Builders of robot arms need a ready-made reducer for a medium-sized joint. It sits between a servo motor and the next link of the arm, turns the motor's fast rotation into slow, exact movement, and carries the link without a second bearing in the joint. The product is a housed cup-type strain wave gearbox with its own output bearing, sold without motor, brake or encoder.

The joint works indoors, in any position, and reverses all day. Grease must stay inside; the customer's motor adapter and load plate close the two ends. The motor's shaft carries the input side and takes its thrust. An emergency stop may load the gear far above its working torque.

About 5,000 a year are wanted. This is a premium product: accuracy comes before price, but each piece must suit ordinary batch production. The maker is a precision gear and machining shop. It can't grind oval forms, and once steel is hardened it only grinds it.

| Need | Target or limit |
|---|---|
| Ratio | 100:1 |
| Output torque | 67 N m rated, 157 N m peak, 284 N m in an emergency stop |
| Tilting moment on the output | 156 N m, with a side force of 3,120 N |
| Input speed | up to 5,600 rpm |
| Backlash at the output | 30 arcseconds at most |
| Outside diameter | 120 mm at most |
| Length, output face to input end | 58 mm at most |
| Mass | 1.7 kg at most |
| Arm side | pilots 86 h7 (output side) and 67 h7 (motor side); ten M5 through holes and ten M5 threads, alternating on a 96 mm circle |
| Load side | 20 H7 pilot bore, eight M8 threads on a 42 mm circle |
| Motor shaft | 14 mm, 5 mm key to DIN 6885 |

The designer's answer:

**What the joint asks for**

Three loads govern. The 157 N m peak recurs, so no joint may slip under it. The 284 N m stop is rare, but nothing may break. The 156 N m tilting moment and its side force go through the output bearing and its screws, not the teeth. At the input, 284 N m is 2.8 N m before losses; I allow 4 N m.

**Fitting the gear inside a 67 mm pilot**

1. *Teeth.* The cup has 200 teeth and the ring 202. With the housing fixed, the cup falls back two teeth per input turn, which gives 100:1. The motor pilot limits the ring, so I put the mesh on a 63.5 mm circle. Module 0.3 suits a cam lift of 0.30 mm, because two teeth of difference are 0.3 mm on the radius.

2. *Tooth form.* Double-arc flanks would need a special hob. A stock 14.5 degree hob with a large profile shift gives stub teeth about 0.4 mm high. On the long axis the cup's tips stay within a radius of 31.99 mm, against ring roots at 32.05. On the short axis they clear the ring's tips by more than 0.2 mm.

3. *Coning.* The cup is held at its base, so its lift grows toward the mouth, from 0.22 to 0.35 mm along the teeth. The hob therefore sinks by 0.115 mm over the last 6.5 mm, and the tips fall away toward both ends.

4. *Ring and housing in one.* A separate steel ring in an aluminium body would be lighter. It would have to carry the motor pilot itself and add a joint under full torque. One ductile iron casting with broached teeth avoids that joint, and the mass limit allows it. The price is a thin lip: 2.5 of the 11.5 mm of mesh lies inside the pilot, with 1.4 mm of iron behind the tooth roots.

**A cup that bends and still carries torque**

5. *Wall.* It is 0.38 mm thick. Springing it oval costs 3 × 206,000 × 0.3 × 0.38 / (2 × 30.9²) = 37 MPa; under the teeth, where it is up to 0.60 mm, 58 MPa before the notch effect. The highest shear is in the diaphragm beside the boss fillet: 284,000 / (2π × 21² × 0.49) = 210 MPa. 42CrMo4 at 40 HRC yields in shear at about 600 MPa, so it carries the stop. Fatigue at the tooth roots and the fillet, with notch effect and peak torque added, is still to be worked out.

6. *Cup to output flange.* Eight M6 screws at 15 N m clamp with about 12.5 kN each. Friction holds 8 × 12,500 × 0.15 × 0.015 = 225 N m, enough for the peak but not for the stop. M8 heads are 13 mm across and don't fit the 11.5 mm between screws. Four 3 mm dowels on a 26 mm circle take the rest: 59 / (4 × 0.013) = 1.1 kN each, or 160 MPa in shear. They are tight in both pieces.

**Carrying the link in 13.5 mm of length**

7. *Bearing.* Two 9 mm angular-contact rows and a 5 mm clamp nut would take 23 mm, and the unit would be 61.5 mm long. One row of crossed rollers takes 13.5 mm. I use 26 rollers, 6 × 5.8 mm, on a 62 mm circle. Tilting loads the worst one with 156 / (6.5 × 0.031 × 0.707) = 1.1 kN, and the side force adds 3,120 / (6.5 × 0.707) = 0.7 kN. Over 4.6 mm of contact the 1.8 kN make about 2,200 MPa, against some 4,000 for a hardened race.

8. *Rings.* The output flange is the inner ring, which saves a fit. The outer ring is split at the groove's root so that its groove can be ground and closed. Eight M3 screws hold the halves; sixteen more go through both into the housing. Tilting adds 4 × 156 / (16 × 0.079) = 0.5 kN to a screw, and the side force, which wedges the halves apart, up to 0.7 × 0.707 × 13 / 16 = 0.4 kN. The preload is about 3.2 kN.

**Letting the cam find its own centre**

9. *Coupling.* A cam fixed to the shaft would carry the shaft's run-out into a mesh without play. An Oldham slider lets the cam float 0.2 mm on its hub. Its lugs have 0.05 mm of play at each of two interfaces: 2 × 0.05 / 17 / 100 is about 12 arcseconds at the output.

10. *Setting the mesh.* Cams are milled in nine grades of lift, 0.28 to 0.32 mm. Each cup and ring gets the lowest grade that leaves no play. This replaces grinding the oval, which the shop can't do.

**Keeping grease in**

11. A 58 × 70 × 5 seal runs on the flange. O-rings close the split, the housing joint and the motor face. The flange has a groove for the load's 53 × 1 O-ring, which encloses the bore and every through hole. The motor shaft fills the hub, so the arm's cables pass outside.

**Making the pieces**

- Housing: sand cast, turned, drilled, tapped, broached last.
- Bearing rings and output flange: 100Cr6, forged, machined soft, hardened, ground. Threads stay outside the hardened races.
- Cup: forged, thinned on a plug, drilled and hobbed soft, quenched and tempered, ground, peened. The hob leaves the teeth small by their expected growth, to be corrected on the first lot.
- Clamp plate and hub: C45, turned. Slider and cam: 42CrMo4, turned and milled. The slider's flanks and the hub's slots are hardened and ground.
- Separators: moulded PA6.
- Bought: rollers, flexible bearing 45.212 × 61.341 × 9.015, seal, O-rings, screws, dowels, washer, circlip.

**Assembly and service**

1. Lay the flange in the rear ring. Load every second roller, then the separators, then the other rollers, and grease them.
2. Fit the split O-ring, front ring, eight screws and seal.
3. Press in the dowels. Lower cup and clamp plate together; the plate's spigot centres them before the pins enter. Press home dry and tighten the M6 screws through the cup's mouth.
4. Grease the teeth, lay the O-ring on the housing, press the bearing with the cup in lightly, as the round cup's tips overlap the ring's by 0.04 mm a side, and fit sixteen screws.
5. Press the flexible bearing on the chosen cam; add slider, hub, washer and circlip.
6. Turn this wave generator into the cup and fit the motor O-ring. It comes out the same way for regreasing.

**Check against the brief**

- Ratio: met, 200 / 2 = 100.
- Rated and peak torque: to be tested. The cup joint holds 225 N m, but tooth load and fatigue life rest on an estimate that 32 to 44 teeth share the peak.
- Emergency stop: to be tested. The pins bend slightly, so a full stop may shift the output's zero by an estimated one or two arcminutes. The buyer has yet to say whether the arm can be re-zeroed afterwards; if not, the cup joint needs more pins.
- Tilting moment with side force: met, 2,200 MPa in the races and about 0.9 kN added per screw.
- Input speed: to be tested for heat.
- Backlash: to be tested; the coupling uses about 12 of the 30 arcseconds.
- Diameter: met, 107 mm. Length: met, 52 mm. Mass: met, 1.5 kg.
- Interfaces: met as listed. The hub stands 3 mm beyond the motor pilot, so the adapter needs a recess. The load's pilot can enter its bore by 10 mm at most, because the clamp plate's spigot fills the inner end. A screw and washer in the motor shaft's end must hold the hub and take the thrust; they aren't in the model.
- Grease: to be tested with both ends closed.
- Cost: not costed. Volume: not shown; hobbing and broaching times for 5,000 a year are needed.

Thin places to watch include the pilot lip and the 1.8 mm between the M8 threads and the root of the inner race. Before release, the lip's spread under tooth load and the hardening depth behind that race must be calculated.

design.py (build123d, millimetres) builds the pieces and their assembly, and ends with product, the parts list, where each made piece names the folder of its shop programs. Its other words: bodies: what moves as one, the first standing still; joins: how the copies of a body hold; joints: a tree, each at 0 in the pose drawn; flexible: thin and springy; couples: gears, screws, belts and cables; order: each copy with the way it comes from, and how far; show: about six seconds of the product at work; stands: false if it is held, hung or bolted down; mounted: what a wall, door or bench holds; hosted: borne by the machine named in part_of; bends: pressed aside as the other moves; part_of: the larger machine; yearly: how many are made in a year; spec: the ratings, loads, sizes and flows of such a product; drives: what moves each axis.

FILE: design.py
"""Size 25 cup-type strain wave gear unit, 100:1, with a crossed roller output bearing.

Every piece is built about its own z axis, with +z toward the output face.
A depth is measured from the output face toward the motor.
"""
import math

from build123d import *


# ---- General
EDGE = 0.3  # edge break
LEAD_IN = 0.5
HOLE_EDGE = 0.2  # at the mouths of small holes
QUENCH_R = 0.5  # inside corners of hardened pieces
PILOT_PLAY = 0.02  # on the diameter, off the spigot
H7_UNDER = 0.015  # the middle of h7 on the housing's pilots
LENGTH = 52  # output face to hub end

# ---- Threads, by their size
PITCH = {3: 0.5, 5: 0.8, 6: 1, 8: 1.25}
TAP_DRILL = {3: 2.5, 5: 4.2, 6: 5, 8: 6.8}
CLEARANCE = {3: 3.4, 5: 5.5, 6: 6.6}
CAP_HEAD = {3: (5.5, 2.5, 1.65), 6: (10, 5, 3.3)}  # ISO 4762: head diameter, socket across flats, socket depth

# ---- Gearing, for 67 N m rated and 157 peak, at up to 5600 rpm in
MODULE = 0.3
CUP_TEETH = 200
RING_TEETH = CUP_TEETH + 2
RATIO = CUP_TEETH / (RING_TEETH - CUP_TEETH)
PRESSURE_ANGLE = 14.5  # of the hob; the shifted flanks lean 23 degrees
# The cam lifts the cup by WAVE on its long axis and lets it fall as far on the short one. The cup's wall cones, so the lift
# runs from 0.22 at the teeth's inner end to 0.35 at the mouth
WAVE = 0.3
# Cams are cut in grades of lift, all of one girth, and gauged in their bearings; cup and ring are gauged over pins. Each set takes
# the lowest grade that leaves no play at the flanks. WAVE is the middle grade
WAVE_GRADES, WAVE_GRADE_STEP = 9, 0.005
CUP_SHIFT, RING_SHIFT = 5.5, 5.39  # put the mesh on the 2.5 inch circle
CUP_TIP_D, RING_TIP_D, RING_ROOT_D = 63.38, 63.3, 64.1
# Over the last LEAD_L to the mouth the hob sinks by LEAD_DROP, which takes off the flanks what the coning lifts into the mesh,
# so that they bear over the whole face. From where that begins, the tips fall away by TIP_DROP toward both ends
LEAD_L, LEAD_DROP, TIP_DROP = 6.5, 0.115, 0.07
RING_RELIEF_H, RING_RELIEF_W = 0.18, 0.07  # the ring's flanks curve away at the tip: the cup's teeth come in 0.05 clear or more

# ---- Housing; the host takes the 86 h7 or the 67 h7 pilot and bolts on the 96 circle
FLANGE_D = 107
FLANGE_T = 10
FLANGE_DEPTH = 46  # to the motor-side face
MOUNT_CIRCLE, MOUNT_HOLES, MOUNT_M = 96, 10, 5
FRONT_PILOT_D, FRONT_PILOT_H = 86, 5
MOTOR_PILOT_D, MOTOR_PILOT_H = 67, 3
BODY_D = 85
SPIGOT_D, SPIGOT_H = 70, 1.8  # centres the bearing
THROAT_D, THROAT_H = 66, 4.3
CHAMBER_D, CHAMBER_SLOPE_H, CHAMBER_R = 73, 6.5, 2  # grease room round the cup
RING_TOOTH_W = 12
CASE_ORING_CORD, CASE_GROOVE_W, CASE_GROOVE_H = 1, 1.5, 0.75
CASE_GROOVE_D = SPIGOT_D + 0.2  # stands off the spigot, so that the groove's cutter leaves that pilot as turned
MOTOR_ORING_D, MOTOR_ORING_CORD = 79.5, 2  # S80, stretched on its groove
MOTOR_GROOVE_D, MOTOR_GROOVE_W, MOTOR_GROOVE_H = 80, 2.7, 1.5
CASE_TAP_H, CASE_DRILL_H = 8, 10

# ---- Crossed roller bearing
RACE_D, RACE_DEPTH = 62, 11  # roller circle
ROLLER_D, ROLLER_L, ROLLERS = 6, 5.8, 26
ROLLER_PLAY = 0  # the rollers are picked by grade for a few microns of preload
RACE_GAP = 1  # between the rings' shoulders
RELIEF_W = 1  # half-round grinding relief at the inner groove's root
SPLIT_GAP = 0.2  # between the halves at the outer groove's root
SEPARATOR_D, SEPARATOR_T, SADDLE_D = 4.5, 3, 6.1
SEPARATOR_WEB = 1.4  # leaves 0.5 of play in the whole train, less than a saddle's depth; the last separators are picked to hold it
COLLAR_D = 73
COLLAR_UNDERCUT, COLLAR_UNDERCUT_H = 0.25, 1.6  # keeps the root's radius clear of the screw heads
COLLAR_DEPTH, SCREW_SEAT_DEPTH = 0.5, 5
SPLIT_DEPTH = 13
BEARING_DEPTH = 18.5
REGISTER_D = 72.4  # centres the two halves
SPLIT_ORING_D, SPLIT_ORING_CORD = 71, 0.6  # stretched on the register, it seals the split inside the screws
SPLIT_GROOVE_W, SPLIT_GROOVE_H = 1, 0.45
SPIGOT_BORE_H = 2
RING_CIRCLE, RING_M = 79, 3
CASE_SCREWS, RING_SCREWS = 16, 8  # into the housing, and into the rear half
CASE_SCREW_L, RING_SCREW_L = 20, 12

# ---- Oil seal 58 x 70 x 5
SEAL_BORE, SEAL_D = 58, 70
SEAL_W, SEAL_DEPTH = 5, 0.7
SEAL_WALL, SEAL_BACK = 1, 1.3
SEAL_RIM_GRIP, SEAL_LIP_GRIP = 0.125, 0.3  # a side, in the collar and on the track
SEAL_BAND_D, SEAL_BAND_W, SEAL_BAND_H = 64.6, 2.2, 0.15
SEAL_POCKETS, SEAL_POCKET_L, SEAL_POCKET_H, SEAL_RIB_W = 8, 4, 0.5, 0.3
SEAL_MOUTH_D = 60  # the face sinks from here to the dust lip
DUST_LIP_DEPTH = 1.3
TRACK_LEAD_H, TRACK_LEAD_ANGLE, TRACK_LEAD_R = 1.5, 25, 2  # leads the lips onto the track
COLLAR_LEAD_H, COLLAR_LEAD_ANGLE = 1, 20  # leads the rim into the collar
GARTER_D, GARTER_COIL, GARTER_DEPTH = 62, 1.4, 3.6

# ---- Output flange; the load takes the 20 H7 pilot bore and eight M8 on the 42 circle
OUTPUT_BORE = 20
OUTPUT_T, TRACK_H, OUTPUT_TAP_H = 16, 6.3, 12
OUTPUT_CIRCLE, OUTPUT_HOLES, OUTPUT_M = 42, 8, 8
FACE_GROOVE_D, FACE_GROOVE_W, FACE_GROOVE_H = 52.8, 1.5, 0.75  # for the load's O-ring 53 x 1, which shuts in the bore and all the through holes
BOSS_DEPTH, RECESS_D = 14.5, 51
CUP_CIRCLE, CUP_SCREWS, CUP_M = 30, 8, 6
DOWEL_CIRCLE, DOWELS, DOWEL_D = 26, 4, 3
CUP_SCREW_L, DOWEL_L = 20, 8
# The pins are m6, pressed into the flange's ground holes down to a shoulder. They are tight in the cup's boss too, and so take
# without play what the screws' friction leaves of an emergency stop's torque
DOWEL_GRIP, DOWEL_SEAT_H = 0.01, 5.5
DRIFT_D, DRIFT_MOUTH_H = 2, 6  # vents each pin's seat and lets a drift reach the pin from the output face
OUTPUT_HOLE_ANGLE = 180 / CUP_SCREWS
DOWEL_ANGLE = 3 * OUTPUT_HOLE_ANGLE

# ---- Flexspline and its clamp plate
CUP_L, CUP_WALL, CUP_CORNER_R = 34, 0.38, 1.5
DIAPHRAGM_T = 0.5  # at the boss; it tapers to the wall's thickness
BOSS_D = 40
BOSS_T, BOSS_FILLET = 3, 1
CUP_TOOTH_W, CUP_RAMP_L, CUP_MOUTH_EDGE = 11.5, 3, 0.2
CLAMP_T, CLAMP_EDGE_R = 3.5, 1
CLAMP_SPIGOT_H = 7  # is in the flange's bore before the pins reach the cup
PASSAGE_D = 15

# ---- Flexible ball bearing, catalogue size for a size 25 gear
WAVE_BORE, WAVE_D, WAVE_W = 45.212, 61.341, 9.015
WAVE_RING_T = 1.7
BALL_D, BALLS, BALL_PLAY = 5.5, 23, 0.02
CAGE_T, CAGE_BACK, CAGE_REACH, CAGE_PLAY = 2.6, 4.2, 1.5, 0.1

# ---- Cam and Oldham coupling
CAM_SEAT_D = WAVE_BORE + 0.01  # mean of the oval, k6 by its girth: a light press, which leaves the thin bearing free to run
CAM_BLANK_D = 46.4  # the round that the oval is cut from
CAM_SHOULDER_D, CAM_SHOULDER_H = 48, 10
CAM_FLANGE_D, CAM_T = 54, 11.5
CAM_FLOAT = 0.2  # the cam centres itself by this much on the hub
CAM_RECESS_D = 38
SLIDER_D, SLIDER_BORE, SLIDER_T = 38, 30, 3
LUG_W, LUG_H, LUG_PLAY = 6, 2, 0.05  # the play is 12 arcseconds of backlash at the output
POCKET_REACH, POCKET_H, SLOT_R = 21.2, 2.2, 1.5
WASHER_D, WASHER_T = 37, 1  # DIN 988; its thickness sets the end play
CLIP_GROOVE_D, CLIP_GROOVE_W, CLIP_T, CLIP_BACK = 24.9, 1.3, 1.2, 3.1  # DIN 471, 26 x 1.2
CLIP_LUG, CLIP_EYE, CLIP_GAP = 4.5, 2, 2
END_PLAY = 0.05

# ---- Input hub; the bore takes a 14 mm motor shaft with a 5 x 5 key to DIN 6885
HUB_BORE, KEY_W, KEY_ACROSS = 14, 5, 16.3
HUB_D, HUB_L, HUB_FLANGE_T = 26, 21.6, 3.5
HUB_SLOT_ROOT = 13.1

HOUSING_ANGLE, SEAL_ANGLE, INPUT_ANGLE = 43.7, 33.6, 93.6

# ---- Sizes that follow
RACE_HALF = (ROLLER_D / 2 + ROLLER_PLAY) * math.sqrt(2)  # half the diagonal of the square that the two grooves enclose
RACE_MOUTH = RACE_HALF - RACE_GAP / 2  # half a groove's width at the shoulder
RELIEF_CIRCLE = RACE_D - 2 * RACE_HALF + RELIEF_W
TRACK_LEAD_D = SEAL_BORE - 2 * TRACK_LEAD_H * math.tan(math.radians(TRACK_LEAD_ANGLE))
COLLAR_LEAD_D = SEAL_D + 2 * COLLAR_LEAD_H * math.tan(math.radians(COLLAR_LEAD_ANGLE))
HOUSING_H = FLANGE_DEPTH - BEARING_DEPTH
REAR_T, FRONT_T = BEARING_DEPTH - SPLIT_DEPTH, SPLIT_DEPTH - SCREW_SEAT_DEPTH
CHAMBER_FLOOR = RING_TOOTH_W - MOTOR_PILOT_H
CLAMP_DEPTH = BOSS_DEPTH + BOSS_T
CAM_DEPTH = BOSS_DEPTH + CUP_L
BALL_CIRCLE = (WAVE_BORE + WAVE_D) / 2
CLIP_Z = LENGTH - CAM_DEPTH - CLIP_GROOVE_W  # hub end to the circlip's groove
RING_SCREW_ANGLE = 180 / CASE_SCREWS
AXIS_Z = FLANGE_D / 2


def broken(corners):
    """Corners (r, z), with ("C", chamfer) or ("R", radius) as a third item, as points (r, z, radius of the arc that ends there; + turns left)."""
    points = []
    for k, (r, z, *finish) in enumerate(corners):
        if not finish:
            points.append((r, z, 0))
            continue
        (kind, size), here = finish[0], Vector(r, z)
        back, on = ((Vector(corners[n % len(corners)][:2]) - here).normalized() for n in (k - 1, k + 1))
        leg = size if kind == "C" else size / math.tan(math.acos(back.dot(on)) / 2)
        start, end = here + back * leg, here + on * leg
        points += [(start.X, start.Y, 0), (end.X, end.Y, 0 if kind == "C" else math.copysign(size, on.cross(back).Z))]
    return points


def half_section(corners):
    """The sketch of a turned piece, in the XZ plane."""
    points = broken(corners)
    with BuildSketch() as sketch:
        with BuildLine():
            for start, (r, z, radius) in zip(points[-1:] + points, points):
                if radius:
                    RadiusArc(start[:2], (r, z), -radius)
                else:
                    Line(start[:2], (r, z))
        make_face()
    return Plane.XZ * sketch.sketch


def flank_angle(teeth, shift, diameter):
    """Half the angle that a tooth of the cup, or a gap of the ring, spans at a diameter."""
    alpha = math.radians(PRESSURE_ANGLE)
    there = math.acos(MODULE * teeth * math.cos(alpha) / diameter)
    return (math.pi / 2 + 2 * shift * math.tan(alpha)) / teeth + math.tan(alpha) - alpha - math.tan(there) + there


def both_flanks(flank, middle):
    """The corners of a gap about the angle middle, from one flank's (diameter, angle off the middle). Flanks this short are straight within 2 microns."""
    turned = [(d, middle - angle) for d, angle in flank] + [(d, middle + angle) for d, angle in flank[::-1]]
    return [(d / 2 * math.cos(angle), d / 2 * math.sin(angle)) for d, angle in turned]


def cup_gap_outline(drop):
    """One gap of the cup, on +x, from its root to past the tips, where the hob has sunk by drop."""
    shift = CUP_SHIFT - drop / MODULE
    diameters = (MODULE * (CUP_TEETH - 2.5 + 2 * shift), CUP_TIP_D + MODULE / 4 - drop)
    return both_flanks([(d, math.pi / CUP_TEETH - flank_angle(CUP_TEETH, shift, d)) for d in diameters], 0)


def ring_gear_outline():
    """The hole in the circular spline, with a gap on +x."""
    relieved = [(RING_TIP_D + 2 * RING_RELIEF_H * (1 - share), RING_RELIEF_W * share**2) for share in (1, 0.5, 0)]
    flank = [(d, flank_angle(RING_TEETH, RING_SHIFT, d) + 2 * relief / d) for d, relief in (*relieved, (RING_ROOT_D, 0))]
    return [corner for k in range(RING_TEETH) for corner in both_flanks(flank, 2 * math.pi * k / RING_TEETH)]


def mount_holes(tapped):
    return PolarLocations(MOUNT_CIRCLE / 2, MOUNT_HOLES, 0 if tapped else 180 / MOUNT_HOLES)


def case_screw_holes():
    return PolarLocations(RING_CIRCLE / 2, CASE_SCREWS)


def ring_screw_holes():
    return PolarLocations(RING_CIRCLE / 2, RING_SCREWS, RING_SCREW_ANGLE)


def cup_screw_holes():
    return PolarLocations(CUP_CIRCLE / 2, CUP_SCREWS)


def dowel_holes():
    return PolarLocations(DOWEL_CIRCLE / 2, DOWELS, DOWEL_ANGLE)


def output_holes():
    return PolarLocations(OUTPUT_CIRCLE / 2, OUTPUT_HOLES, OUTPUT_HOLE_ANGLE)


def face_groove(inner_d, width, z, depth):
    """Cuts an O-ring groove from the face at z, into the part that is being built."""
    groove = half_section([(inner_d / 2, z), (inner_d / 2 + width, z), (inner_d / 2 + width, z + depth), (inner_d / 2, z + depth)])
    revolve(groove, Axis.Z, mode=Mode.SUBTRACT)


def chamfered_holes(pattern, z, side, d, edge, depth):
    """Cuts holes with a 45 degree mouth from the face at z, which looks toward side (1 or -1), into the part that is being built."""
    hole = half_section([(0, z), (d / 2 + edge, z), (d / 2, z - side * edge), (d / 2, z - side * depth), (0, z - side * depth)])
    cutter = Solid.revolve(hole.face(), 360, Axis.Z)
    with Locations(*pattern.local_locations):
        add(cutter, mode=Mode.SUBTRACT)


def housing_section():
    top, motor_pilot, front_pilot = HOUSING_H + SPIGOT_H, (MOTOR_PILOT_D - H7_UNDER) / 2, (FRONT_PILOT_D - H7_UNDER) / 2
    return [
        (RING_TIP_D / 2, -MOTOR_PILOT_H, ("C", EDGE)),
        (motor_pilot, -MOTOR_PILOT_H, ("C", EDGE)),
        (motor_pilot, 0),
        (FLANGE_D / 2, 0, ("C", LEAD_IN)),
        (FLANGE_D / 2, FLANGE_T, ("C", EDGE)),
        (front_pilot, FLANGE_T),
        (front_pilot, FLANGE_T + FRONT_PILOT_H),
        (BODY_D / 2, FLANGE_T + FRONT_PILOT_H + LEAD_IN),
        (BODY_D / 2, HOUSING_H, ("C", EDGE)),
        ((SPIGOT_D - PILOT_PLAY) / 2, HOUSING_H),
        ((SPIGOT_D - PILOT_PLAY) / 2, top, ("C", EDGE)),
        (THROAT_D / 2, top, ("C", EDGE)),
        (THROAT_D / 2, top - THROAT_H),
        (CHAMBER_D / 2, top - THROAT_H - CHAMBER_SLOPE_H),
        (CHAMBER_D / 2, CHAMBER_FLOOR, ("R", CHAMBER_R)),
        (RING_TIP_D / 2, CHAMBER_FLOOR, ("C", EDGE)),
    ]


def make_housing():
    """Mounting flange, bearing seat and circular spline in one. Origin: the motor-side face of the flange."""
    with BuildPart() as housing:
        revolve(half_section(housing_section()), Axis.Z)
        face_groove(CASE_GROOVE_D, CASE_GROOVE_W, HOUSING_H, -CASE_GROOVE_H)
        face_groove(MOTOR_GROOVE_D, MOTOR_GROOVE_W, 0, MOTOR_GROOVE_H)
        for z, side in ((FLANGE_T, 1), (0, -1)):
            chamfered_holes(mount_holes(tapped=False), z, side, CLEARANCE[MOUNT_M], HOLE_EDGE, FLANGE_T)
            chamfered_holes(mount_holes(tapped=True), z, side, MOUNT_M, EDGE, FLANGE_T)
        chamfered_holes(case_screw_holes(), HOUSING_H, 1, RING_M, HOLE_EDGE, CASE_TAP_H)
        with Locations((0, 0, HOUSING_H)), case_screw_holes():
            Hole(TAP_DRILL[RING_M] / 2, CASE_DRILL_H)
        with BuildSketch(Plane.XY.offset(-MOTOR_PILOT_H)):
            Polygon(*ring_gear_outline(), align=None)
        extrude(amount=RING_TOOTH_W, mode=Mode.SUBTRACT)
    return housing.part


def rear_ring_section():
    race = BEARING_DEPTH - RACE_DEPTH
    return [
        (SPIGOT_D / 2, 0, ("C", EDGE)),
        (BODY_D / 2, 0, ("C", EDGE)),
        (BODY_D / 2, REAR_T, ("C", EDGE)),
        ((REGISTER_D - PILOT_PLAY) / 2, REAR_T, ("R", QUENCH_R)),
        ((REGISTER_D - PILOT_PLAY) / 2, race - SPLIT_GAP / 2, ("C", EDGE)),
        (RACE_D / 2 + RACE_HALF - SPLIT_GAP / 2, race - SPLIT_GAP / 2),
        ((RACE_D + RACE_GAP) / 2, race - RACE_MOUTH),
        ((RACE_D + RACE_GAP) / 2, SPIGOT_BORE_H),
        (SPIGOT_D / 2, SPIGOT_BORE_H, ("R", QUENCH_R)),
    ]


def make_rear_ring():
    """The half of the bearing's outer ring that sits on the housing. Origin: that face."""
    with BuildPart() as ring:
        revolve(half_section(rear_ring_section()), Axis.Z)
        with Locations((0, 0, REAR_T)), case_screw_holes():
            Hole(CLEARANCE[RING_M] / 2)
        chamfered_holes(ring_screw_holes(), REAR_T, 1, RING_M, HOLE_EDGE, REAR_T)
    return ring.part


def front_ring_section():
    race, top = SPLIT_DEPTH - RACE_DEPTH, SPLIT_DEPTH - COLLAR_DEPTH
    seal_floor = SPLIT_DEPTH - SEAL_DEPTH - SEAL_W
    return [
        (REGISTER_D / 2, SPLIT_GROOVE_H),
        (REGISTER_D / 2 + SPLIT_GROOVE_W, SPLIT_GROOVE_H),
        (REGISTER_D / 2 + SPLIT_GROOVE_W, 0, ("C", HOLE_EDGE)),
        (BODY_D / 2, 0, ("C", EDGE)),
        (BODY_D / 2, FRONT_T, ("C", EDGE)),
        (COLLAR_D / 2 - COLLAR_UNDERCUT, FRONT_T, ("R", QUENCH_R)),
        (COLLAR_D / 2 - COLLAR_UNDERCUT, FRONT_T + COLLAR_UNDERCUT_H / 2),
        (COLLAR_D / 2, FRONT_T + COLLAR_UNDERCUT_H),
        (COLLAR_D / 2, top, ("C", EDGE)),
        (COLLAR_LEAD_D / 2, top),
        (SEAL_D / 2, top - COLLAR_LEAD_H),
        (SEAL_D / 2, seal_floor, ("R", QUENCH_R)),
        ((RACE_D + RACE_GAP) / 2, seal_floor),
        ((RACE_D + RACE_GAP) / 2, race + RACE_MOUTH),
        (RACE_D / 2 + RACE_HALF - SPLIT_GAP / 2, race + SPLIT_GAP / 2),
        (REGISTER_D / 2, race + SPLIT_GAP / 2, ("R", QUENCH_R)),
    ]


def make_front_ring():
    """The half of the outer ring that carries the seal and the screw heads. Origin: the face on the rear ring."""
    with BuildPart() as ring:
        revolve(half_section(front_ring_section()), Axis.Z)
        with Locations((0, 0, FRONT_T)):
            for holes in (case_screw_holes, ring_screw_holes):
                with holes():
                    Hole(CLEARANCE[RING_M] / 2)
    return ring.part


def output_flange_section():
    shoulder, rim = (RACE_D - RACE_GAP) / 2, OUTPUT_T - BOSS_DEPTH
    return [
        (OUTPUT_BORE / 2, 0, ("C", LEAD_IN)),
        (TRACK_LEAD_D / 2, 0),
        (SEAL_BORE / 2, -TRACK_LEAD_H, ("R", TRACK_LEAD_R)),
        (SEAL_BORE / 2, -TRACK_H),
        (shoulder, -TRACK_H),
        (shoulder, -RACE_DEPTH + RACE_MOUTH),
        (RELIEF_CIRCLE / 2, -RACE_DEPTH + RELIEF_W / 2),
        (RELIEF_CIRCLE / 2, -RACE_DEPTH - RELIEF_W / 2),
        (shoulder, -RACE_DEPTH - RACE_MOUTH),
        (shoulder, -OUTPUT_T, ("C", EDGE)),
        (RECESS_D / 2 + rim, -OUTPUT_T),
        (RECESS_D / 2, -BOSS_DEPTH),
        (OUTPUT_BORE / 2, -BOSS_DEPTH, ("C", LEAD_IN)),
    ]


def make_output_flange():
    """The bearing's inner ring, which carries the load. Origin: the output face."""
    with BuildPart() as flange:
        revolve(half_section(output_flange_section()), Axis.Z)
        with Locations((0, 0, -RACE_DEPTH)):
            Torus(RELIEF_CIRCLE / 2, RELIEF_W / 2, mode=Mode.SUBTRACT)
        face_groove(FACE_GROOVE_D, FACE_GROOVE_W, 0, -FACE_GROOVE_H)
        chamfered_holes(output_holes(), 0, 1, OUTPUT_M, EDGE, OUTPUT_TAP_H)
        with output_holes():
            Hole(TAP_DRILL[OUTPUT_M] / 2)
        chamfered_holes(cup_screw_holes(), 0, 1, CUP_M, EDGE, BOSS_DEPTH)
        chamfered_holes(cup_screw_holes(), -BOSS_DEPTH, -1, CUP_M, EDGE, BOSS_DEPTH)
        chamfered_holes(dowel_holes(), -BOSS_DEPTH, -1, DOWEL_D, HOLE_EDGE, DOWEL_SEAT_H)
        with dowel_holes():
            CounterBoreHole(DRIFT_D / 2, DOWEL_D / 2, DRIFT_MOUTH_H)
    return flange.part


def flexspline_section():
    bore, wall, band = WAVE_D / 2, WAVE_D / 2 + CUP_WALL, CUP_TOOTH_W - CUP_L
    return [
        (OUTPUT_BORE / 2, 0, ("C", EDGE)),
        (BOSS_D / 2, 0, ("C", EDGE)),
        (BOSS_D / 2, DIAPHRAGM_T - BOSS_T, ("R", BOSS_FILLET)),
        (wall, CUP_WALL - BOSS_T, ("R", CUP_CORNER_R + CUP_WALL)),
        (wall, band + CUP_RAMP_L),
        (CUP_TIP_D / 2 - TIP_DROP, band),
        (CUP_TIP_D / 2, LEAD_L - CUP_L),
        (CUP_TIP_D / 2 - TIP_DROP, -CUP_L, ("C", EDGE)),
        (bore, -CUP_L, ("C", CUP_MOUTH_EDGE)),
        (bore, -BOSS_T, ("R", CUP_CORNER_R)),
        (OUTPUT_BORE / 2, -BOSS_T, ("C", EDGE)),
    ]


def cup_gap():
    """The hob's way through one gap: parallel to the axis at the inner end, and sinking toward the mouth."""
    with BuildPart() as gap:
        for height, drop in ((0, LEAD_DROP), (LEAD_L, 0), (CUP_TOOTH_W + CUP_RAMP_L, 0)):
            with BuildSketch(Plane.XY.offset(height - CUP_L)):
                Polygon(*cup_gap_outline(drop), align=None)
        loft(ruled=True)
    return gap.part


def make_flexspline():
    """The thin cup, round as it is made, with a tooth on +x; the wave generator springs its mouth oval. Origin: the boss's face."""
    gap = cup_gap()
    with BuildPart() as cup:
        revolve(half_section(flexspline_section()), Axis.Z)
        with cup_screw_holes():
            Hole(CLEARANCE[CUP_M] / 2)
        chamfered_holes(dowel_holes(), 0, 1, DOWEL_D, EDGE, BOSS_T)
        with PolarLocations(0, CUP_TEETH, 180 / CUP_TEETH):
            add(gap, mode=Mode.SUBTRACT)
    return cup.part


def clamp_plate_section():
    return [
        (PASSAGE_D / 2, -CLAMP_T, ("C", EDGE)),
        (BOSS_D / 2, -CLAMP_T),
        (BOSS_D / 2, 0, ("R", CLAMP_EDGE_R)),
        ((OUTPUT_BORE - PILOT_PLAY) / 2, 0),
        ((OUTPUT_BORE - PILOT_PLAY) / 2, CLAMP_SPIGOT_H, ("C", EDGE)),
        (PASSAGE_D / 2, CLAMP_SPIGOT_H, ("C", EDGE)),
    ]


def make_clamp_plate():
    """Spreads the cup screws' load; its spigot centres the cup on the output flange. Origin: the face on the cup."""
    with BuildPart() as plate:
        revolve(half_section(clamp_plate_section()), Axis.Z)
        with cup_screw_holes():
            Hole(CLEARANCE[CUP_M] / 2)
    return plate.part


def cam_section(seat_d):
    bore = HUB_D / 2 + CAM_FLOAT
    return [
        (CAM_RECESS_D / 2, 0, ("C", EDGE)),
        (seat_d / 2, 0),
        (seat_d / 2, WAVE_W),
        (CAM_SHOULDER_D / 2, WAVE_W),
        (CAM_SHOULDER_D / 2, CAM_SHOULDER_H),
        (CAM_FLANGE_D / 2, CAM_SHOULDER_H, ("C", EDGE)),
        (CAM_FLANGE_D / 2, CAM_T, ("C", EDGE)),
        (bore, CAM_T, ("C", EDGE)),
        (bore, WASHER_T, ("C", EDGE)),
        (CAM_RECESS_D / 2, WASHER_T),
    ]


def make_cam():
    """The oval plug of the wave generator, long along x; its flange keeps the ball cage in. Origin: the motor-side face."""
    with BuildPart() as cam:
        revolve(half_section(cam_section(CAM_BLANK_D)), Axis.Z)
        with BuildSketch():
            Circle(CAM_SHOULDER_D / 2)
            Ellipse(CAM_SEAT_D / 2 + WAVE, CAM_SEAT_D / 2 - WAVE, mode=Mode.SUBTRACT)
        extrude(amount=WAVE_W, mode=Mode.SUBTRACT)
        chamfer(cam.faces().sort_by(Axis.Z)[0].outer_wire().edges(), EDGE)
        with BuildSketch(Plane.XY.offset(CAM_T)):
            RectangleRounded(2 * POCKET_REACH, LUG_W, SLOT_R)
        extrude(amount=-POCKET_H, mode=Mode.SUBTRACT)
    return cam.part


def make_slider():
    """The Oldham ring: lugs along x drive the cam, lugs along y take the hub's torque. Origin: the face toward the cam."""
    with BuildPart() as slider:
        with BuildSketch(Plane.XY.offset(-LUG_H)):
            Circle(SLIDER_D / 2)
            Circle(SLIDER_BORE / 2, mode=Mode.SUBTRACT)
        extrude(amount=SLIDER_T + 2 * LUG_H)
        for z, angle, height in ((0, 0, -LUG_H), (SLIDER_T, 90, LUG_H)):
            with BuildSketch(Plane.XY.offset(z)):
                Circle(SLIDER_D)
                Rectangle(3 * SLIDER_D, LUG_W - LUG_PLAY, rotation=angle, mode=Mode.SUBTRACT)
            extrude(amount=height, mode=Mode.SUBTRACT)
    return slider.part


def input_hub_section():
    under = HUB_L - HUB_FLANGE_T
    return [
        (HUB_BORE / 2, 0, ("C", LEAD_IN)),
        (HUB_D / 2, 0, ("C", LEAD_IN)),
        (HUB_D / 2, CLIP_Z),
        (CLIP_GROOVE_D / 2, CLIP_Z),
        (CLIP_GROOVE_D / 2, CLIP_Z + CLIP_GROOVE_W),
        (HUB_D / 2, CLIP_Z + CLIP_GROOVE_W),
        (HUB_D / 2, under, ("R", QUENCH_R)),
        (SLIDER_D / 2, under, ("C", EDGE)),
        (SLIDER_D / 2, HUB_L, ("C", EDGE)),
        (HUB_BORE / 2, HUB_L, ("C", LEAD_IN)),
    ]


def make_input_hub():
    """Sits on the motor shaft, keyway toward +x, and drives the slider by two slots. Origin: the motor-side end."""
    with BuildPart() as hub:
        revolve(half_section(input_hub_section()), Axis.Z)
        with BuildSketch(Plane.XY.offset(HUB_L - HUB_FLANGE_T)):
            with PolarLocations(HUB_SLOT_ROOT, 2, 90):
                RectangleRounded(SLIDER_D, LUG_W, SLOT_R, align=(Align.MIN, Align.CENTER))
        extrude(amount=HUB_FLANGE_T, mode=Mode.SUBTRACT)
        with BuildSketch():
            Rectangle(KEY_ACROSS - HUB_BORE / 2, KEY_W, align=(Align.MIN, Align.CENTER))
        extrude(amount=HUB_L, mode=Mode.SUBTRACT)
    return hub.part


def make_separator():
    """A disc with two crossed saddles that keeps neighbouring rollers apart. Origin: its middle."""
    with BuildPart() as separator:
        Cylinder(SEPARATOR_D / 2, SEPARATOR_T)
        for side, rotation in ((1, (0, 90, 0)), (-1, (90, 0, 0))):
            with Locations((0, 0, side * (SEPARATOR_WEB + SADDLE_D) / 2)):
                Cylinder(SADDLE_D / 2, ROLLER_L, rotation=rotation, mode=Mode.SUBTRACT)
    return separator.part


# ---- Bought parts

def make_roller():
    with BuildPart() as roller:
        Cylinder(ROLLER_D / 2, ROLLER_L)
        chamfer(roller.edges().filter_by(GeomType.CIRCLE), EDGE)
    return roller.part


def make_oil_seal():
    """Rubber-covered case with a sprung lip and a dust lip, at its free size. Origin: its outer face."""
    shaft, rim, garter = SEAL_BORE / 2, SEAL_D / 2 + SEAL_RIM_GRIP, (GARTER_D - GARTER_COIL) / 2
    with BuildPart() as seal:
        revolve(half_section([
            (SEAL_MOUTH_D / 2, 0),
            (rim, 0, ("C", EDGE)),
            (rim, -SEAL_W, ("C", LEAD_IN)),
            (rim - SEAL_WALL, -SEAL_W),
            (rim - SEAL_WALL, -SEAL_BACK),
            (garter, -SEAL_BACK),
            (garter, LEAD_IN - SEAL_W),
            (shaft + LEAD_IN, LEAD_IN - SEAL_W),
            (shaft - SEAL_LIP_GRIP, -GARTER_DEPTH),
            (shaft + LEAD_IN, -DUST_LIP_DEPTH - EDGE - LEAD_IN),
            (shaft, -DUST_LIP_DEPTH - EDGE),
            (shaft, -DUST_LIP_DEPTH),
            (shaft + LEAD_IN, EDGE - DUST_LIP_DEPTH),
        ]), Axis.Z)
        face_groove(SEAL_BAND_D - SEAL_BAND_W, SEAL_BAND_W, 0, -SEAL_BAND_H)
        with BuildSketch():
            with PolarLocations(SEAL_BAND_D / 2, SEAL_POCKETS):
                with GridLocations(SEAL_BAND_W / 3, 0, 3, 1):
                    Rectangle(SEAL_BAND_W / 3 - SEAL_RIB_W, SEAL_POCKET_L)
        extrude(amount=-SEAL_POCKET_H, mode=Mode.SUBTRACT)
    return seal.part


def make_ring_of_cord(bore, cord):
    """An O-ring or a garter spring."""
    with BuildPart() as ring:
        Torus((bore + cord) / 2, cord / 2)
    return ring.part


def make_cap_screw(size, length, cupped=False):
    """ISO 4762; a rolled thread leaves the tip cupped. Origin: under the head."""
    head, socket, socket_depth = CAP_HEAD[size]
    with BuildPart() as screw:
        revolve(half_section([
            (0, size), (head / 2, size, ("C", size / 10)), (head / 2, 0), (size / 2, 0),
            (size / 2, -length, ("C", 0.6 * PITCH[size])), (0, -length),
        ]), Axis.Z)
        with BuildSketch(Plane.XY.offset(size)):
            RegularPolygon(socket / 2, 6, major_radius=False)
        extrude(amount=-socket_depth, mode=Mode.SUBTRACT)
        if cupped:
            with Locations((0, 0, -length)):
                Cone(size / 4, size / 6, EDGE, align=(Align.CENTER, Align.CENTER, Align.MIN), mode=Mode.SUBTRACT)
    return screw.part


def make_dowel():
    with BuildPart() as dowel:
        Cylinder((DOWEL_D + DOWEL_GRIP) / 2, DOWEL_L, align=(Align.CENTER, Align.CENTER, Align.MIN))
        chamfer(dowel.edges().filter_by(GeomType.CIRCLE), EDGE)
    return dowel.part


def make_wave_ring(seat_d, toward_balls):
    """A ring of the flexible bearing, oval as it sits on the cam. Origin: its middle."""
    seat, land = seat_d / 2, seat_d / 2 + toward_balls * WAVE_RING_T
    with BuildPart() as ring:
        revolve(half_section([
            (seat, -WAVE_W / 2, ("C", EDGE)), (land, -WAVE_W / 2), (land, WAVE_W / 2), (seat, WAVE_W / 2, ("C", EDGE)),
        ]), Axis.Z)
        Torus(BALL_CIRCLE / 2, BALL_D / 2 + BALL_PLAY, mode=Mode.SUBTRACT)
        scale(by=(1 + WAVE / seat, 1 - WAVE / seat, 1), about=(0, 0, 0))
    return ring.part


def ball_places():
    angles = [2 * math.pi * k / BALLS for k in range(BALLS)]
    return [Pos((BALL_CIRCLE / 2 + WAVE) * math.cos(a), (BALL_CIRCLE / 2 - WAVE) * math.sin(a)) for a in angles]


def make_wave_ball():
    with BuildPart() as ball:
        Sphere(BALL_D / 2)
    return ball.part


def make_wave_cage():
    """A crown cage that snaps over the balls from the cup's side. Origin: the balls' plane."""
    with BuildPart() as cage:
        with BuildSketch(Plane.XY.offset(-CAGE_REACH)):
            Circle((BALL_CIRCLE + CAGE_T) / 2)
            Circle((BALL_CIRCLE - CAGE_T) / 2, mode=Mode.SUBTRACT)
        extrude(amount=CAGE_REACH + CAGE_BACK)
        with Locations(*ball_places()):
            Sphere(BALL_D / 2 + CAGE_PLAY, mode=Mode.SUBTRACT)
    return cage.part


def make_thrust_washer():
    with BuildPart() as washer:
        with BuildSketch():
            Circle(WASHER_D / 2)
            Circle(HUB_D / 2 + END_PLAY, mode=Mode.SUBTRACT)
        extrude(amount=WASHER_T)
    return washer.part


def make_circlip():
    """DIN 471 as it sits in its groove, open toward +x."""
    bore = CLIP_GROOVE_D / 2
    with BuildPart() as clip:
        with BuildSketch():
            with Locations((-CLIP_BACK / 4, 0)):
                Circle(bore + 3 * CLIP_BACK / 4)
            with Locations((bore + CLIP_LUG / 3, 0)):
                RectangleRounded(4 * CLIP_LUG / 3, CLIP_GAP + 2 * CLIP_LUG, CLIP_EYE)
                Rectangle(2 * CLIP_LUG, CLIP_GAP, mode=Mode.SUBTRACT)
            Circle(bore, mode=Mode.SUBTRACT)
            with Locations((bore + CLIP_LUG / 2, 0)), GridLocations(0, CLIP_GAP + CLIP_LUG, 1, 2):
                Circle(CLIP_EYE / 2, mode=Mode.SUBTRACT)
        extrude(amount=CLIP_T)
    return clip.part


# ---- Assembly: the axis lies along y, and the output face is at y = 0, toward the viewer

def at(depth, angle=0):
    return Location((0, depth, AXIS_Z), (90, 0, 0)) * Rot(0, 0, angle)


def on_race(step):
    """The place of roller number step; separators stand at the half steps. x points outward."""
    return at(RACE_DEPTH, 360 * step / ROLLERS) * Pos(RACE_D / 2, 0, 0)


def roller_place(k):
    return on_race(k) * Rot(0, 45 if k % 2 else -45, 0)


def separator_place(k):
    """Square to the shortest line between the axes of two neighbouring rollers, in the middle of it."""
    first, second = (Axis(roller_place(n)) for n in (k, k + 1))
    across = first.direction.cross(second.direction).normalized()
    start = Plane(second.position, z_dir=second.direction.cross(across)).intersect(first)
    gap = across * across.dot(second.position - start)
    return Plane(Vector(start) + gap / 2, x_dir=second.direction, z_dir=gap).location


def way(place, x, y, z):
    """A direction of a place's own axes, in the product's."""
    return [round(v, 4) for v in (place * Pos(x, y, z)).position - place.position]


def copies(name, count):
    return [f"{name}-{k + 1}" for k in range(count)]

if __name__ == "__main__":
    roller, separator, ball, dowel = make_roller(), make_separator(), make_wave_ball(), make_dowel()
    case_screw, ring_screw = make_cap_screw(RING_M, CASE_SCREW_L), make_cap_screw(RING_M, RING_SCREW_L)
    cup_screw = make_cap_screw(CUP_M, CUP_SCREW_L, cupped=True)
    screw_seat = at(SCREW_SEAT_DEPTH, HOUSING_ANGLE)
    wave_plane = at(CAM_DEPTH - WAVE_W / 2, INPUT_ANGLE)
    assembly = Compound(children=[
        at(FLANGE_DEPTH, HOUSING_ANGLE) * make_housing(),  # Housing-1
        at(BEARING_DEPTH, HOUSING_ANGLE) * make_rear_ring(),  # Rear outer ring-1
        at(SPLIT_DEPTH, HOUSING_ANGLE) * make_front_ring(),  # Front outer ring-1
        *[roller_place(k) * roller for k in range(ROLLERS)],  # Roller
        *[separator_place(k) * separator for k in range(ROLLERS)],  # Separator
        *[screw_seat * hole * ring_screw for hole in ring_screw_holes()],  # Ring screw
        *[screw_seat * hole * case_screw for hole in case_screw_holes()],  # Housing screw
        at(SEAL_DEPTH, SEAL_ANGLE) * make_oil_seal(),  # Oil seal-1
        at(SEAL_DEPTH + GARTER_DEPTH) * make_ring_of_cord(GARTER_D - GARTER_COIL, GARTER_COIL),  # Oil seal spring-1
        at(BEARING_DEPTH + CASE_GROOVE_H / 2) * make_ring_of_cord(CASE_GROOVE_D, CASE_ORING_CORD),  # Bearing O-ring-1
        at(SPLIT_DEPTH - SPLIT_GROOVE_H / 2) * make_ring_of_cord(REGISTER_D, SPLIT_ORING_CORD),  # Split O-ring-1
        at(FLANGE_DEPTH - MOTOR_GROOVE_H + MOTOR_ORING_CORD / 2) * make_ring_of_cord(MOTOR_ORING_D, MOTOR_ORING_CORD),  # Motor O-ring-1
        at(0) * make_output_flange(),  # Output flange-1
        at(BOSS_DEPTH) * make_flexspline(),  # Flexspline-1
        at(CLAMP_DEPTH) * make_clamp_plate(),  # Clamp plate-1
        *[at(BOSS_DEPTH - DOWEL_SEAT_H + DOWEL_L) * hole * dowel for hole in dowel_holes()],  # Dowel
        *[at(CLAMP_DEPTH + CLAMP_T) * hole * Rot(180, 0, 0) * cup_screw for hole in cup_screw_holes()],  # Cup screw
        at(LENGTH, INPUT_ANGLE) * make_input_hub(),  # Input hub-1
        at(CAM_DEPTH - CAM_T - END_PLAY, INPUT_ANGLE) * make_slider(),  # Slider-1
        at(CAM_DEPTH, INPUT_ANGLE) * make_cam(),  # Cam-1
        at(CAM_DEPTH) * make_thrust_washer(),  # Thrust washer-1
        at(CAM_DEPTH + CLIP_T + END_PLAY) * make_circlip(),  # Circlip-1
        wave_plane * make_wave_ring(WAVE_BORE, 1),  # Wave bearing inner ring-1
        wave_plane * make_wave_ring(WAVE_D, -1),  # Wave bearing outer ring-1
        wave_plane * make_wave_cage(),  # Wave bearing cage-1
        *[wave_plane * place * ball for place in ball_places()],  # Wave bearing ball
    ])

FRONT, BACK = [0, -1, 0], [0, 1, 0]
WAVE_BEARING = f"flexible ball bearing {WAVE_BORE} x {WAVE_D} x {WAVE_W}"
OIL_SEAL = f"oil seal {SEAL_BORE} x {SEAL_D} x {SEAL_W} NBR"
wave_bearing = ["Wave bearing inner ring-1", "Wave bearing outer ring-1", "Wave bearing cage-1", *copies("Wave bearing ball", BALLS)]

# Rollers that lean inward go in first, a separator is slid against each side of them, and the others drop in along their axes.
loading = [{"put": [f"Roller-{k + 1}"], "from": way(on_race(k), 1, 0, 1), "travel": 20} for k in range(0, ROLLERS, 2)]
loading += [{"put": [f"Separator-{k + 1}"], "path": [way(on_race(k + 0.5), 0, -1.5 if k % 2 else 1.5, 0), way(on_race(k + 0.5), 14, 0, 14)]} for k in range(ROLLERS)]
loading += [{"put": [f"Roller-{k + 1}"], "from": way(on_race(k), 1, 0, 1), "travel": 20} for k in range(1, ROLLERS, 2)]

product = {
    "name": "Strain wave gear unit, size 25, 100:1",
    "yearly": 5000,
    "part_of": "robot joint with its servo motor",
    "stands": False,
    "mounted": ["Housing-1"],
    "pieces": {
        "Housing": {"folder": "housing", "material": "ductile iron", "finish": "steel"},
        "Rear outer ring": {"folder": "rear_ring", "material": "bearing steel 100Cr6", "finish": "steel"},
        "Front outer ring": {"folder": "front_ring", "material": "bearing steel 100Cr6", "finish": "steel"},
        "Output flange": {"folder": "output_flange", "material": "bearing steel 100Cr6", "finish": "steel"},
        "Flexspline": {"folder": "flexspline", "material": "alloy steel 42CrMo4", "finish": "steel", "flexible": True},
        "Clamp plate": {"folder": "clamp_plate", "material": "steel C45", "finish": "steel"},
        "Cam": {"folder": "wave_cam", "material": "alloy steel 42CrMo4", "finish": "steel"},
        "Slider": {"folder": "slider", "material": "alloy steel 42CrMo4", "finish": "steel"},
        "Input hub": {"folder": "input_hub", "material": "steel C45", "finish": "steel"},
        "Separator": {"folder": "separator", "material": "PA6", "finish": "ivory plastic"},
        "Roller": {"bought": f"roller for crossed bearings {ROLLER_D} x {ROLLER_L}, graded", "material": "bearing steel 100Cr6", "finish": "steel"},
        # All screws are class 12.9 and are set with threadlocker: M3 at 1.9 N m, M6 at 15.
        "Ring screw": {"bought": f"ISO4762 M{RING_M}x{RING_SCREW_L}", "finish": "blackened steel"},
        "Housing screw": {"bought": f"ISO4762 M{RING_M}x{CASE_SCREW_L}", "finish": "blackened steel", "inside": "steel"},
        "Cup screw": {"bought": f"ISO4762 M{CUP_M}x{CUP_SCREW_L}", "finish": "blackened steel"},
        "Dowel": {"bought": f"hardened dowel pin ISO 8734 {DOWEL_D} x {DOWEL_L}", "material": "bearing steel 100Cr6", "finish": "blackened steel"},
        "Oil seal": {"bought": OIL_SEAL, "material": "rubber NBR", "finish": "black rubber", "grams": 9},
        "Oil seal spring": {"bought": OIL_SEAL, "material": "spring steel", "finish": "steel", "grams": 1},
        "Bearing O-ring": {"bought": f"ORING {SPIGOT_D}x{CASE_ORING_CORD}", "material": "rubber NBR"},
        "Split O-ring": {"bought": f"ORING {SPLIT_ORING_D}x{SPLIT_ORING_CORD}", "material": "rubber NBR"},
        "Motor O-ring": {"bought": f"ORING {MOTOR_ORING_D}x{MOTOR_ORING_CORD}", "material": "rubber NBR"},
        "Thrust washer": {"bought": f"shim washer DIN 988 {HUB_D} x {WASHER_D} x {WASHER_T}", "material": "spring steel", "finish": "steel"},
        "Circlip": {"bought": f"circlip DIN 471 {HUB_D} x {CLIP_T}", "material": "spring steel", "finish": "blackened steel", "flexible": True},
        "Wave bearing inner ring": {"bought": WAVE_BEARING, "material": "bearing steel 100Cr6", "finish": "steel"},
        "Wave bearing outer ring": {"bought": WAVE_BEARING, "material": "bearing steel 100Cr6", "finish": "steel"},
        "Wave bearing ball": {"bought": WAVE_BEARING, "material": "bearing steel 100Cr6", "finish": "chrome"},
        "Wave bearing cage": {"bought": WAVE_BEARING, "material": "PA6", "finish": "ivory plastic"},
    },
    "bodies": {
        "housing": ["Housing-1"],
        "output flange": ["Output flange-1", "Flexspline-1", "Clamp plate-1", *copies("Dowel", DOWELS), *copies("Cup screw", CUP_SCREWS)],
        "roller train": [*copies("Roller", ROLLERS), *copies("Separator", ROLLERS)],
        # Only the flexible bearing's oval keeps pace with the cam: its outer ring turns with the cup and its balls at about
        # 0.45 of the input's speed, and slider and cam float by 0.2 on the hub
        "wave generator": ["Input hub-1", "Slider-1", "Cam-1", "Thrust washer-1", "Circlip-1", *wave_bearing],
    },
    "joins": [
        ["Oil seal-1", "Front outer ring-1", "press"],
        ["Motor O-ring-1", "Housing-1", "press"],  # it only clings by its stretch until the motor's adapter squeezes it
        ["Wave bearing inner ring-1", "Cam-1", "press"],
        *[[name, seat, "press"] for name in copies("Dowel", DOWELS) for seat in ("Output flange-1", "Flexspline-1")],
    ],
    "joints": [
        {"name": "output", "type": "hinge", "on": "housing", "moves": "output flange", "at": [0, RACE_DEPTH, AXIS_Z], "axis": FRONT},
        # No axis of the robot: each roller spins on its own axis, and so the train is rolled round at half the output's speed
        {"name": "rollers", "type": "hinge", "on": "housing", "moves": "roller train", "at": [0, RACE_DEPTH, AXIS_Z], "axis": FRONT},
        # The motor's shaft carries the wave generator, and a screw and washer in its end take the thrust.
        {"name": "input", "type": "hinge", "on": "housing", "moves": "wave generator", "at": [0, CAM_DEPTH - WAVE_W / 2, AXIS_Z], "axis": FRONT, "hosted": True},
    ],
    "drives": [],  # a reducer is sold without a motor
    "couples": [{"follows": "output", "drive": "input", "ratio": -1 / RATIO, "between": ["Flexspline-1", "Wave bearing outer ring-1"]}],
    "bends": [["Flexspline-1", "Wave bearing outer ring-1"]],
    # Rollers, teeth and cup are packed with 35 g of grease on the way, which is no piece here
    "order": [
        {"group": "cup", "steps": [
            {"put": ["Flexspline-1"]},
            {"put": ["Clamp plate-1"], "from": BACK, "travel": 40},
        ]},
        {"group": "output bearing", "steps": [
            {"put": ["Rear outer ring-1"]},
            {"put": ["Output flange-1"], "from": FRONT, "travel": 20},
            *loading,
            {"put": ["Split O-ring-1"], "from": FRONT, "travel": 15},
            {"put": ["Front outer ring-1"], "from": FRONT, "travel": 20},
            {"put": copies("Ring screw", RING_SCREWS), "from": FRONT, "travel": 20},
            # The greased seal goes on over a tapered fitting sleeve, which is centred in the flange's bore.
            {"put": ["Oil seal-1", "Oil seal spring-1"], "from": FRONT, "travel": 10},
            {"put": copies("Dowel", DOWELS), "from": BACK, "travel": 10},
            # The boss and its seat are degreased and go together dry; a ram on the clamp plate presses the cup onto the pins.
            {"put": ["@cup"], "from": BACK, "travel": 10},
            {"put": copies("Cup screw", CUP_SCREWS), "from": BACK, "travel": 50},
        ]},
        {"group": "wave generator", "steps": [
            {"put": ["Cam-1"]},  # of the grade that this cup, ring and bearing ask for
            {"put": wave_bearing, "from": BACK, "travel": 15},
            {"put": ["Slider-1"], "from": FRONT, "travel": 10},
            {"put": ["Input hub-1"], "from": FRONT, "travel": 25},
            {"put": ["Thrust washer-1"], "from": BACK, "travel": 10},
            {"put": ["Circlip-1"], "from": BACK, "travel": 10},
        ]},
        {"put": ["Housing-1"]},
        {"put": ["Bearing O-ring-1"], "from": FRONT, "travel": 10},
        {"put": ["@output bearing"], "from": FRONT, "travel": 40},
        {"put": copies("Housing screw", CASE_SCREWS), "from": FRONT, "travel": 30},
        {"put": ["@wave generator"], "from": BACK, "travel": 25},
        {"put": ["Motor O-ring-1"], "from": BACK, "travel": 10},
    ],
    "show": [{"move": {"input": 360 * turns, "rollers": -180 * turns / RATIO}, "seconds": seconds} for turns, seconds in ((1, 1.5), (RATIO / 2, 3), (RATIO / 4, 1.5))],
    "spec": {
        "size": [FLANGE_D, LENGTH, FLANGE_D],
        "grams": 1500,
        "mates": [["Housing-1", f"PCD {MOUNT_CIRCLE}"], ["Output flange-1", f"PCD {OUTPUT_CIRCLE}"]],
        # The momentary torque of an emergency stop, and the bearing's tilting moment of 156 N m as a force 50 mm before the rollers.
        "loads": [
            {"joint": "output", "newton_metres": 284},
            {"on": "Output flange-1", "newtons": 3120, "way": [0, 0, -1], "at": [0, RACE_DEPTH - 50, AXIS_Z]},
        ],
    },
}
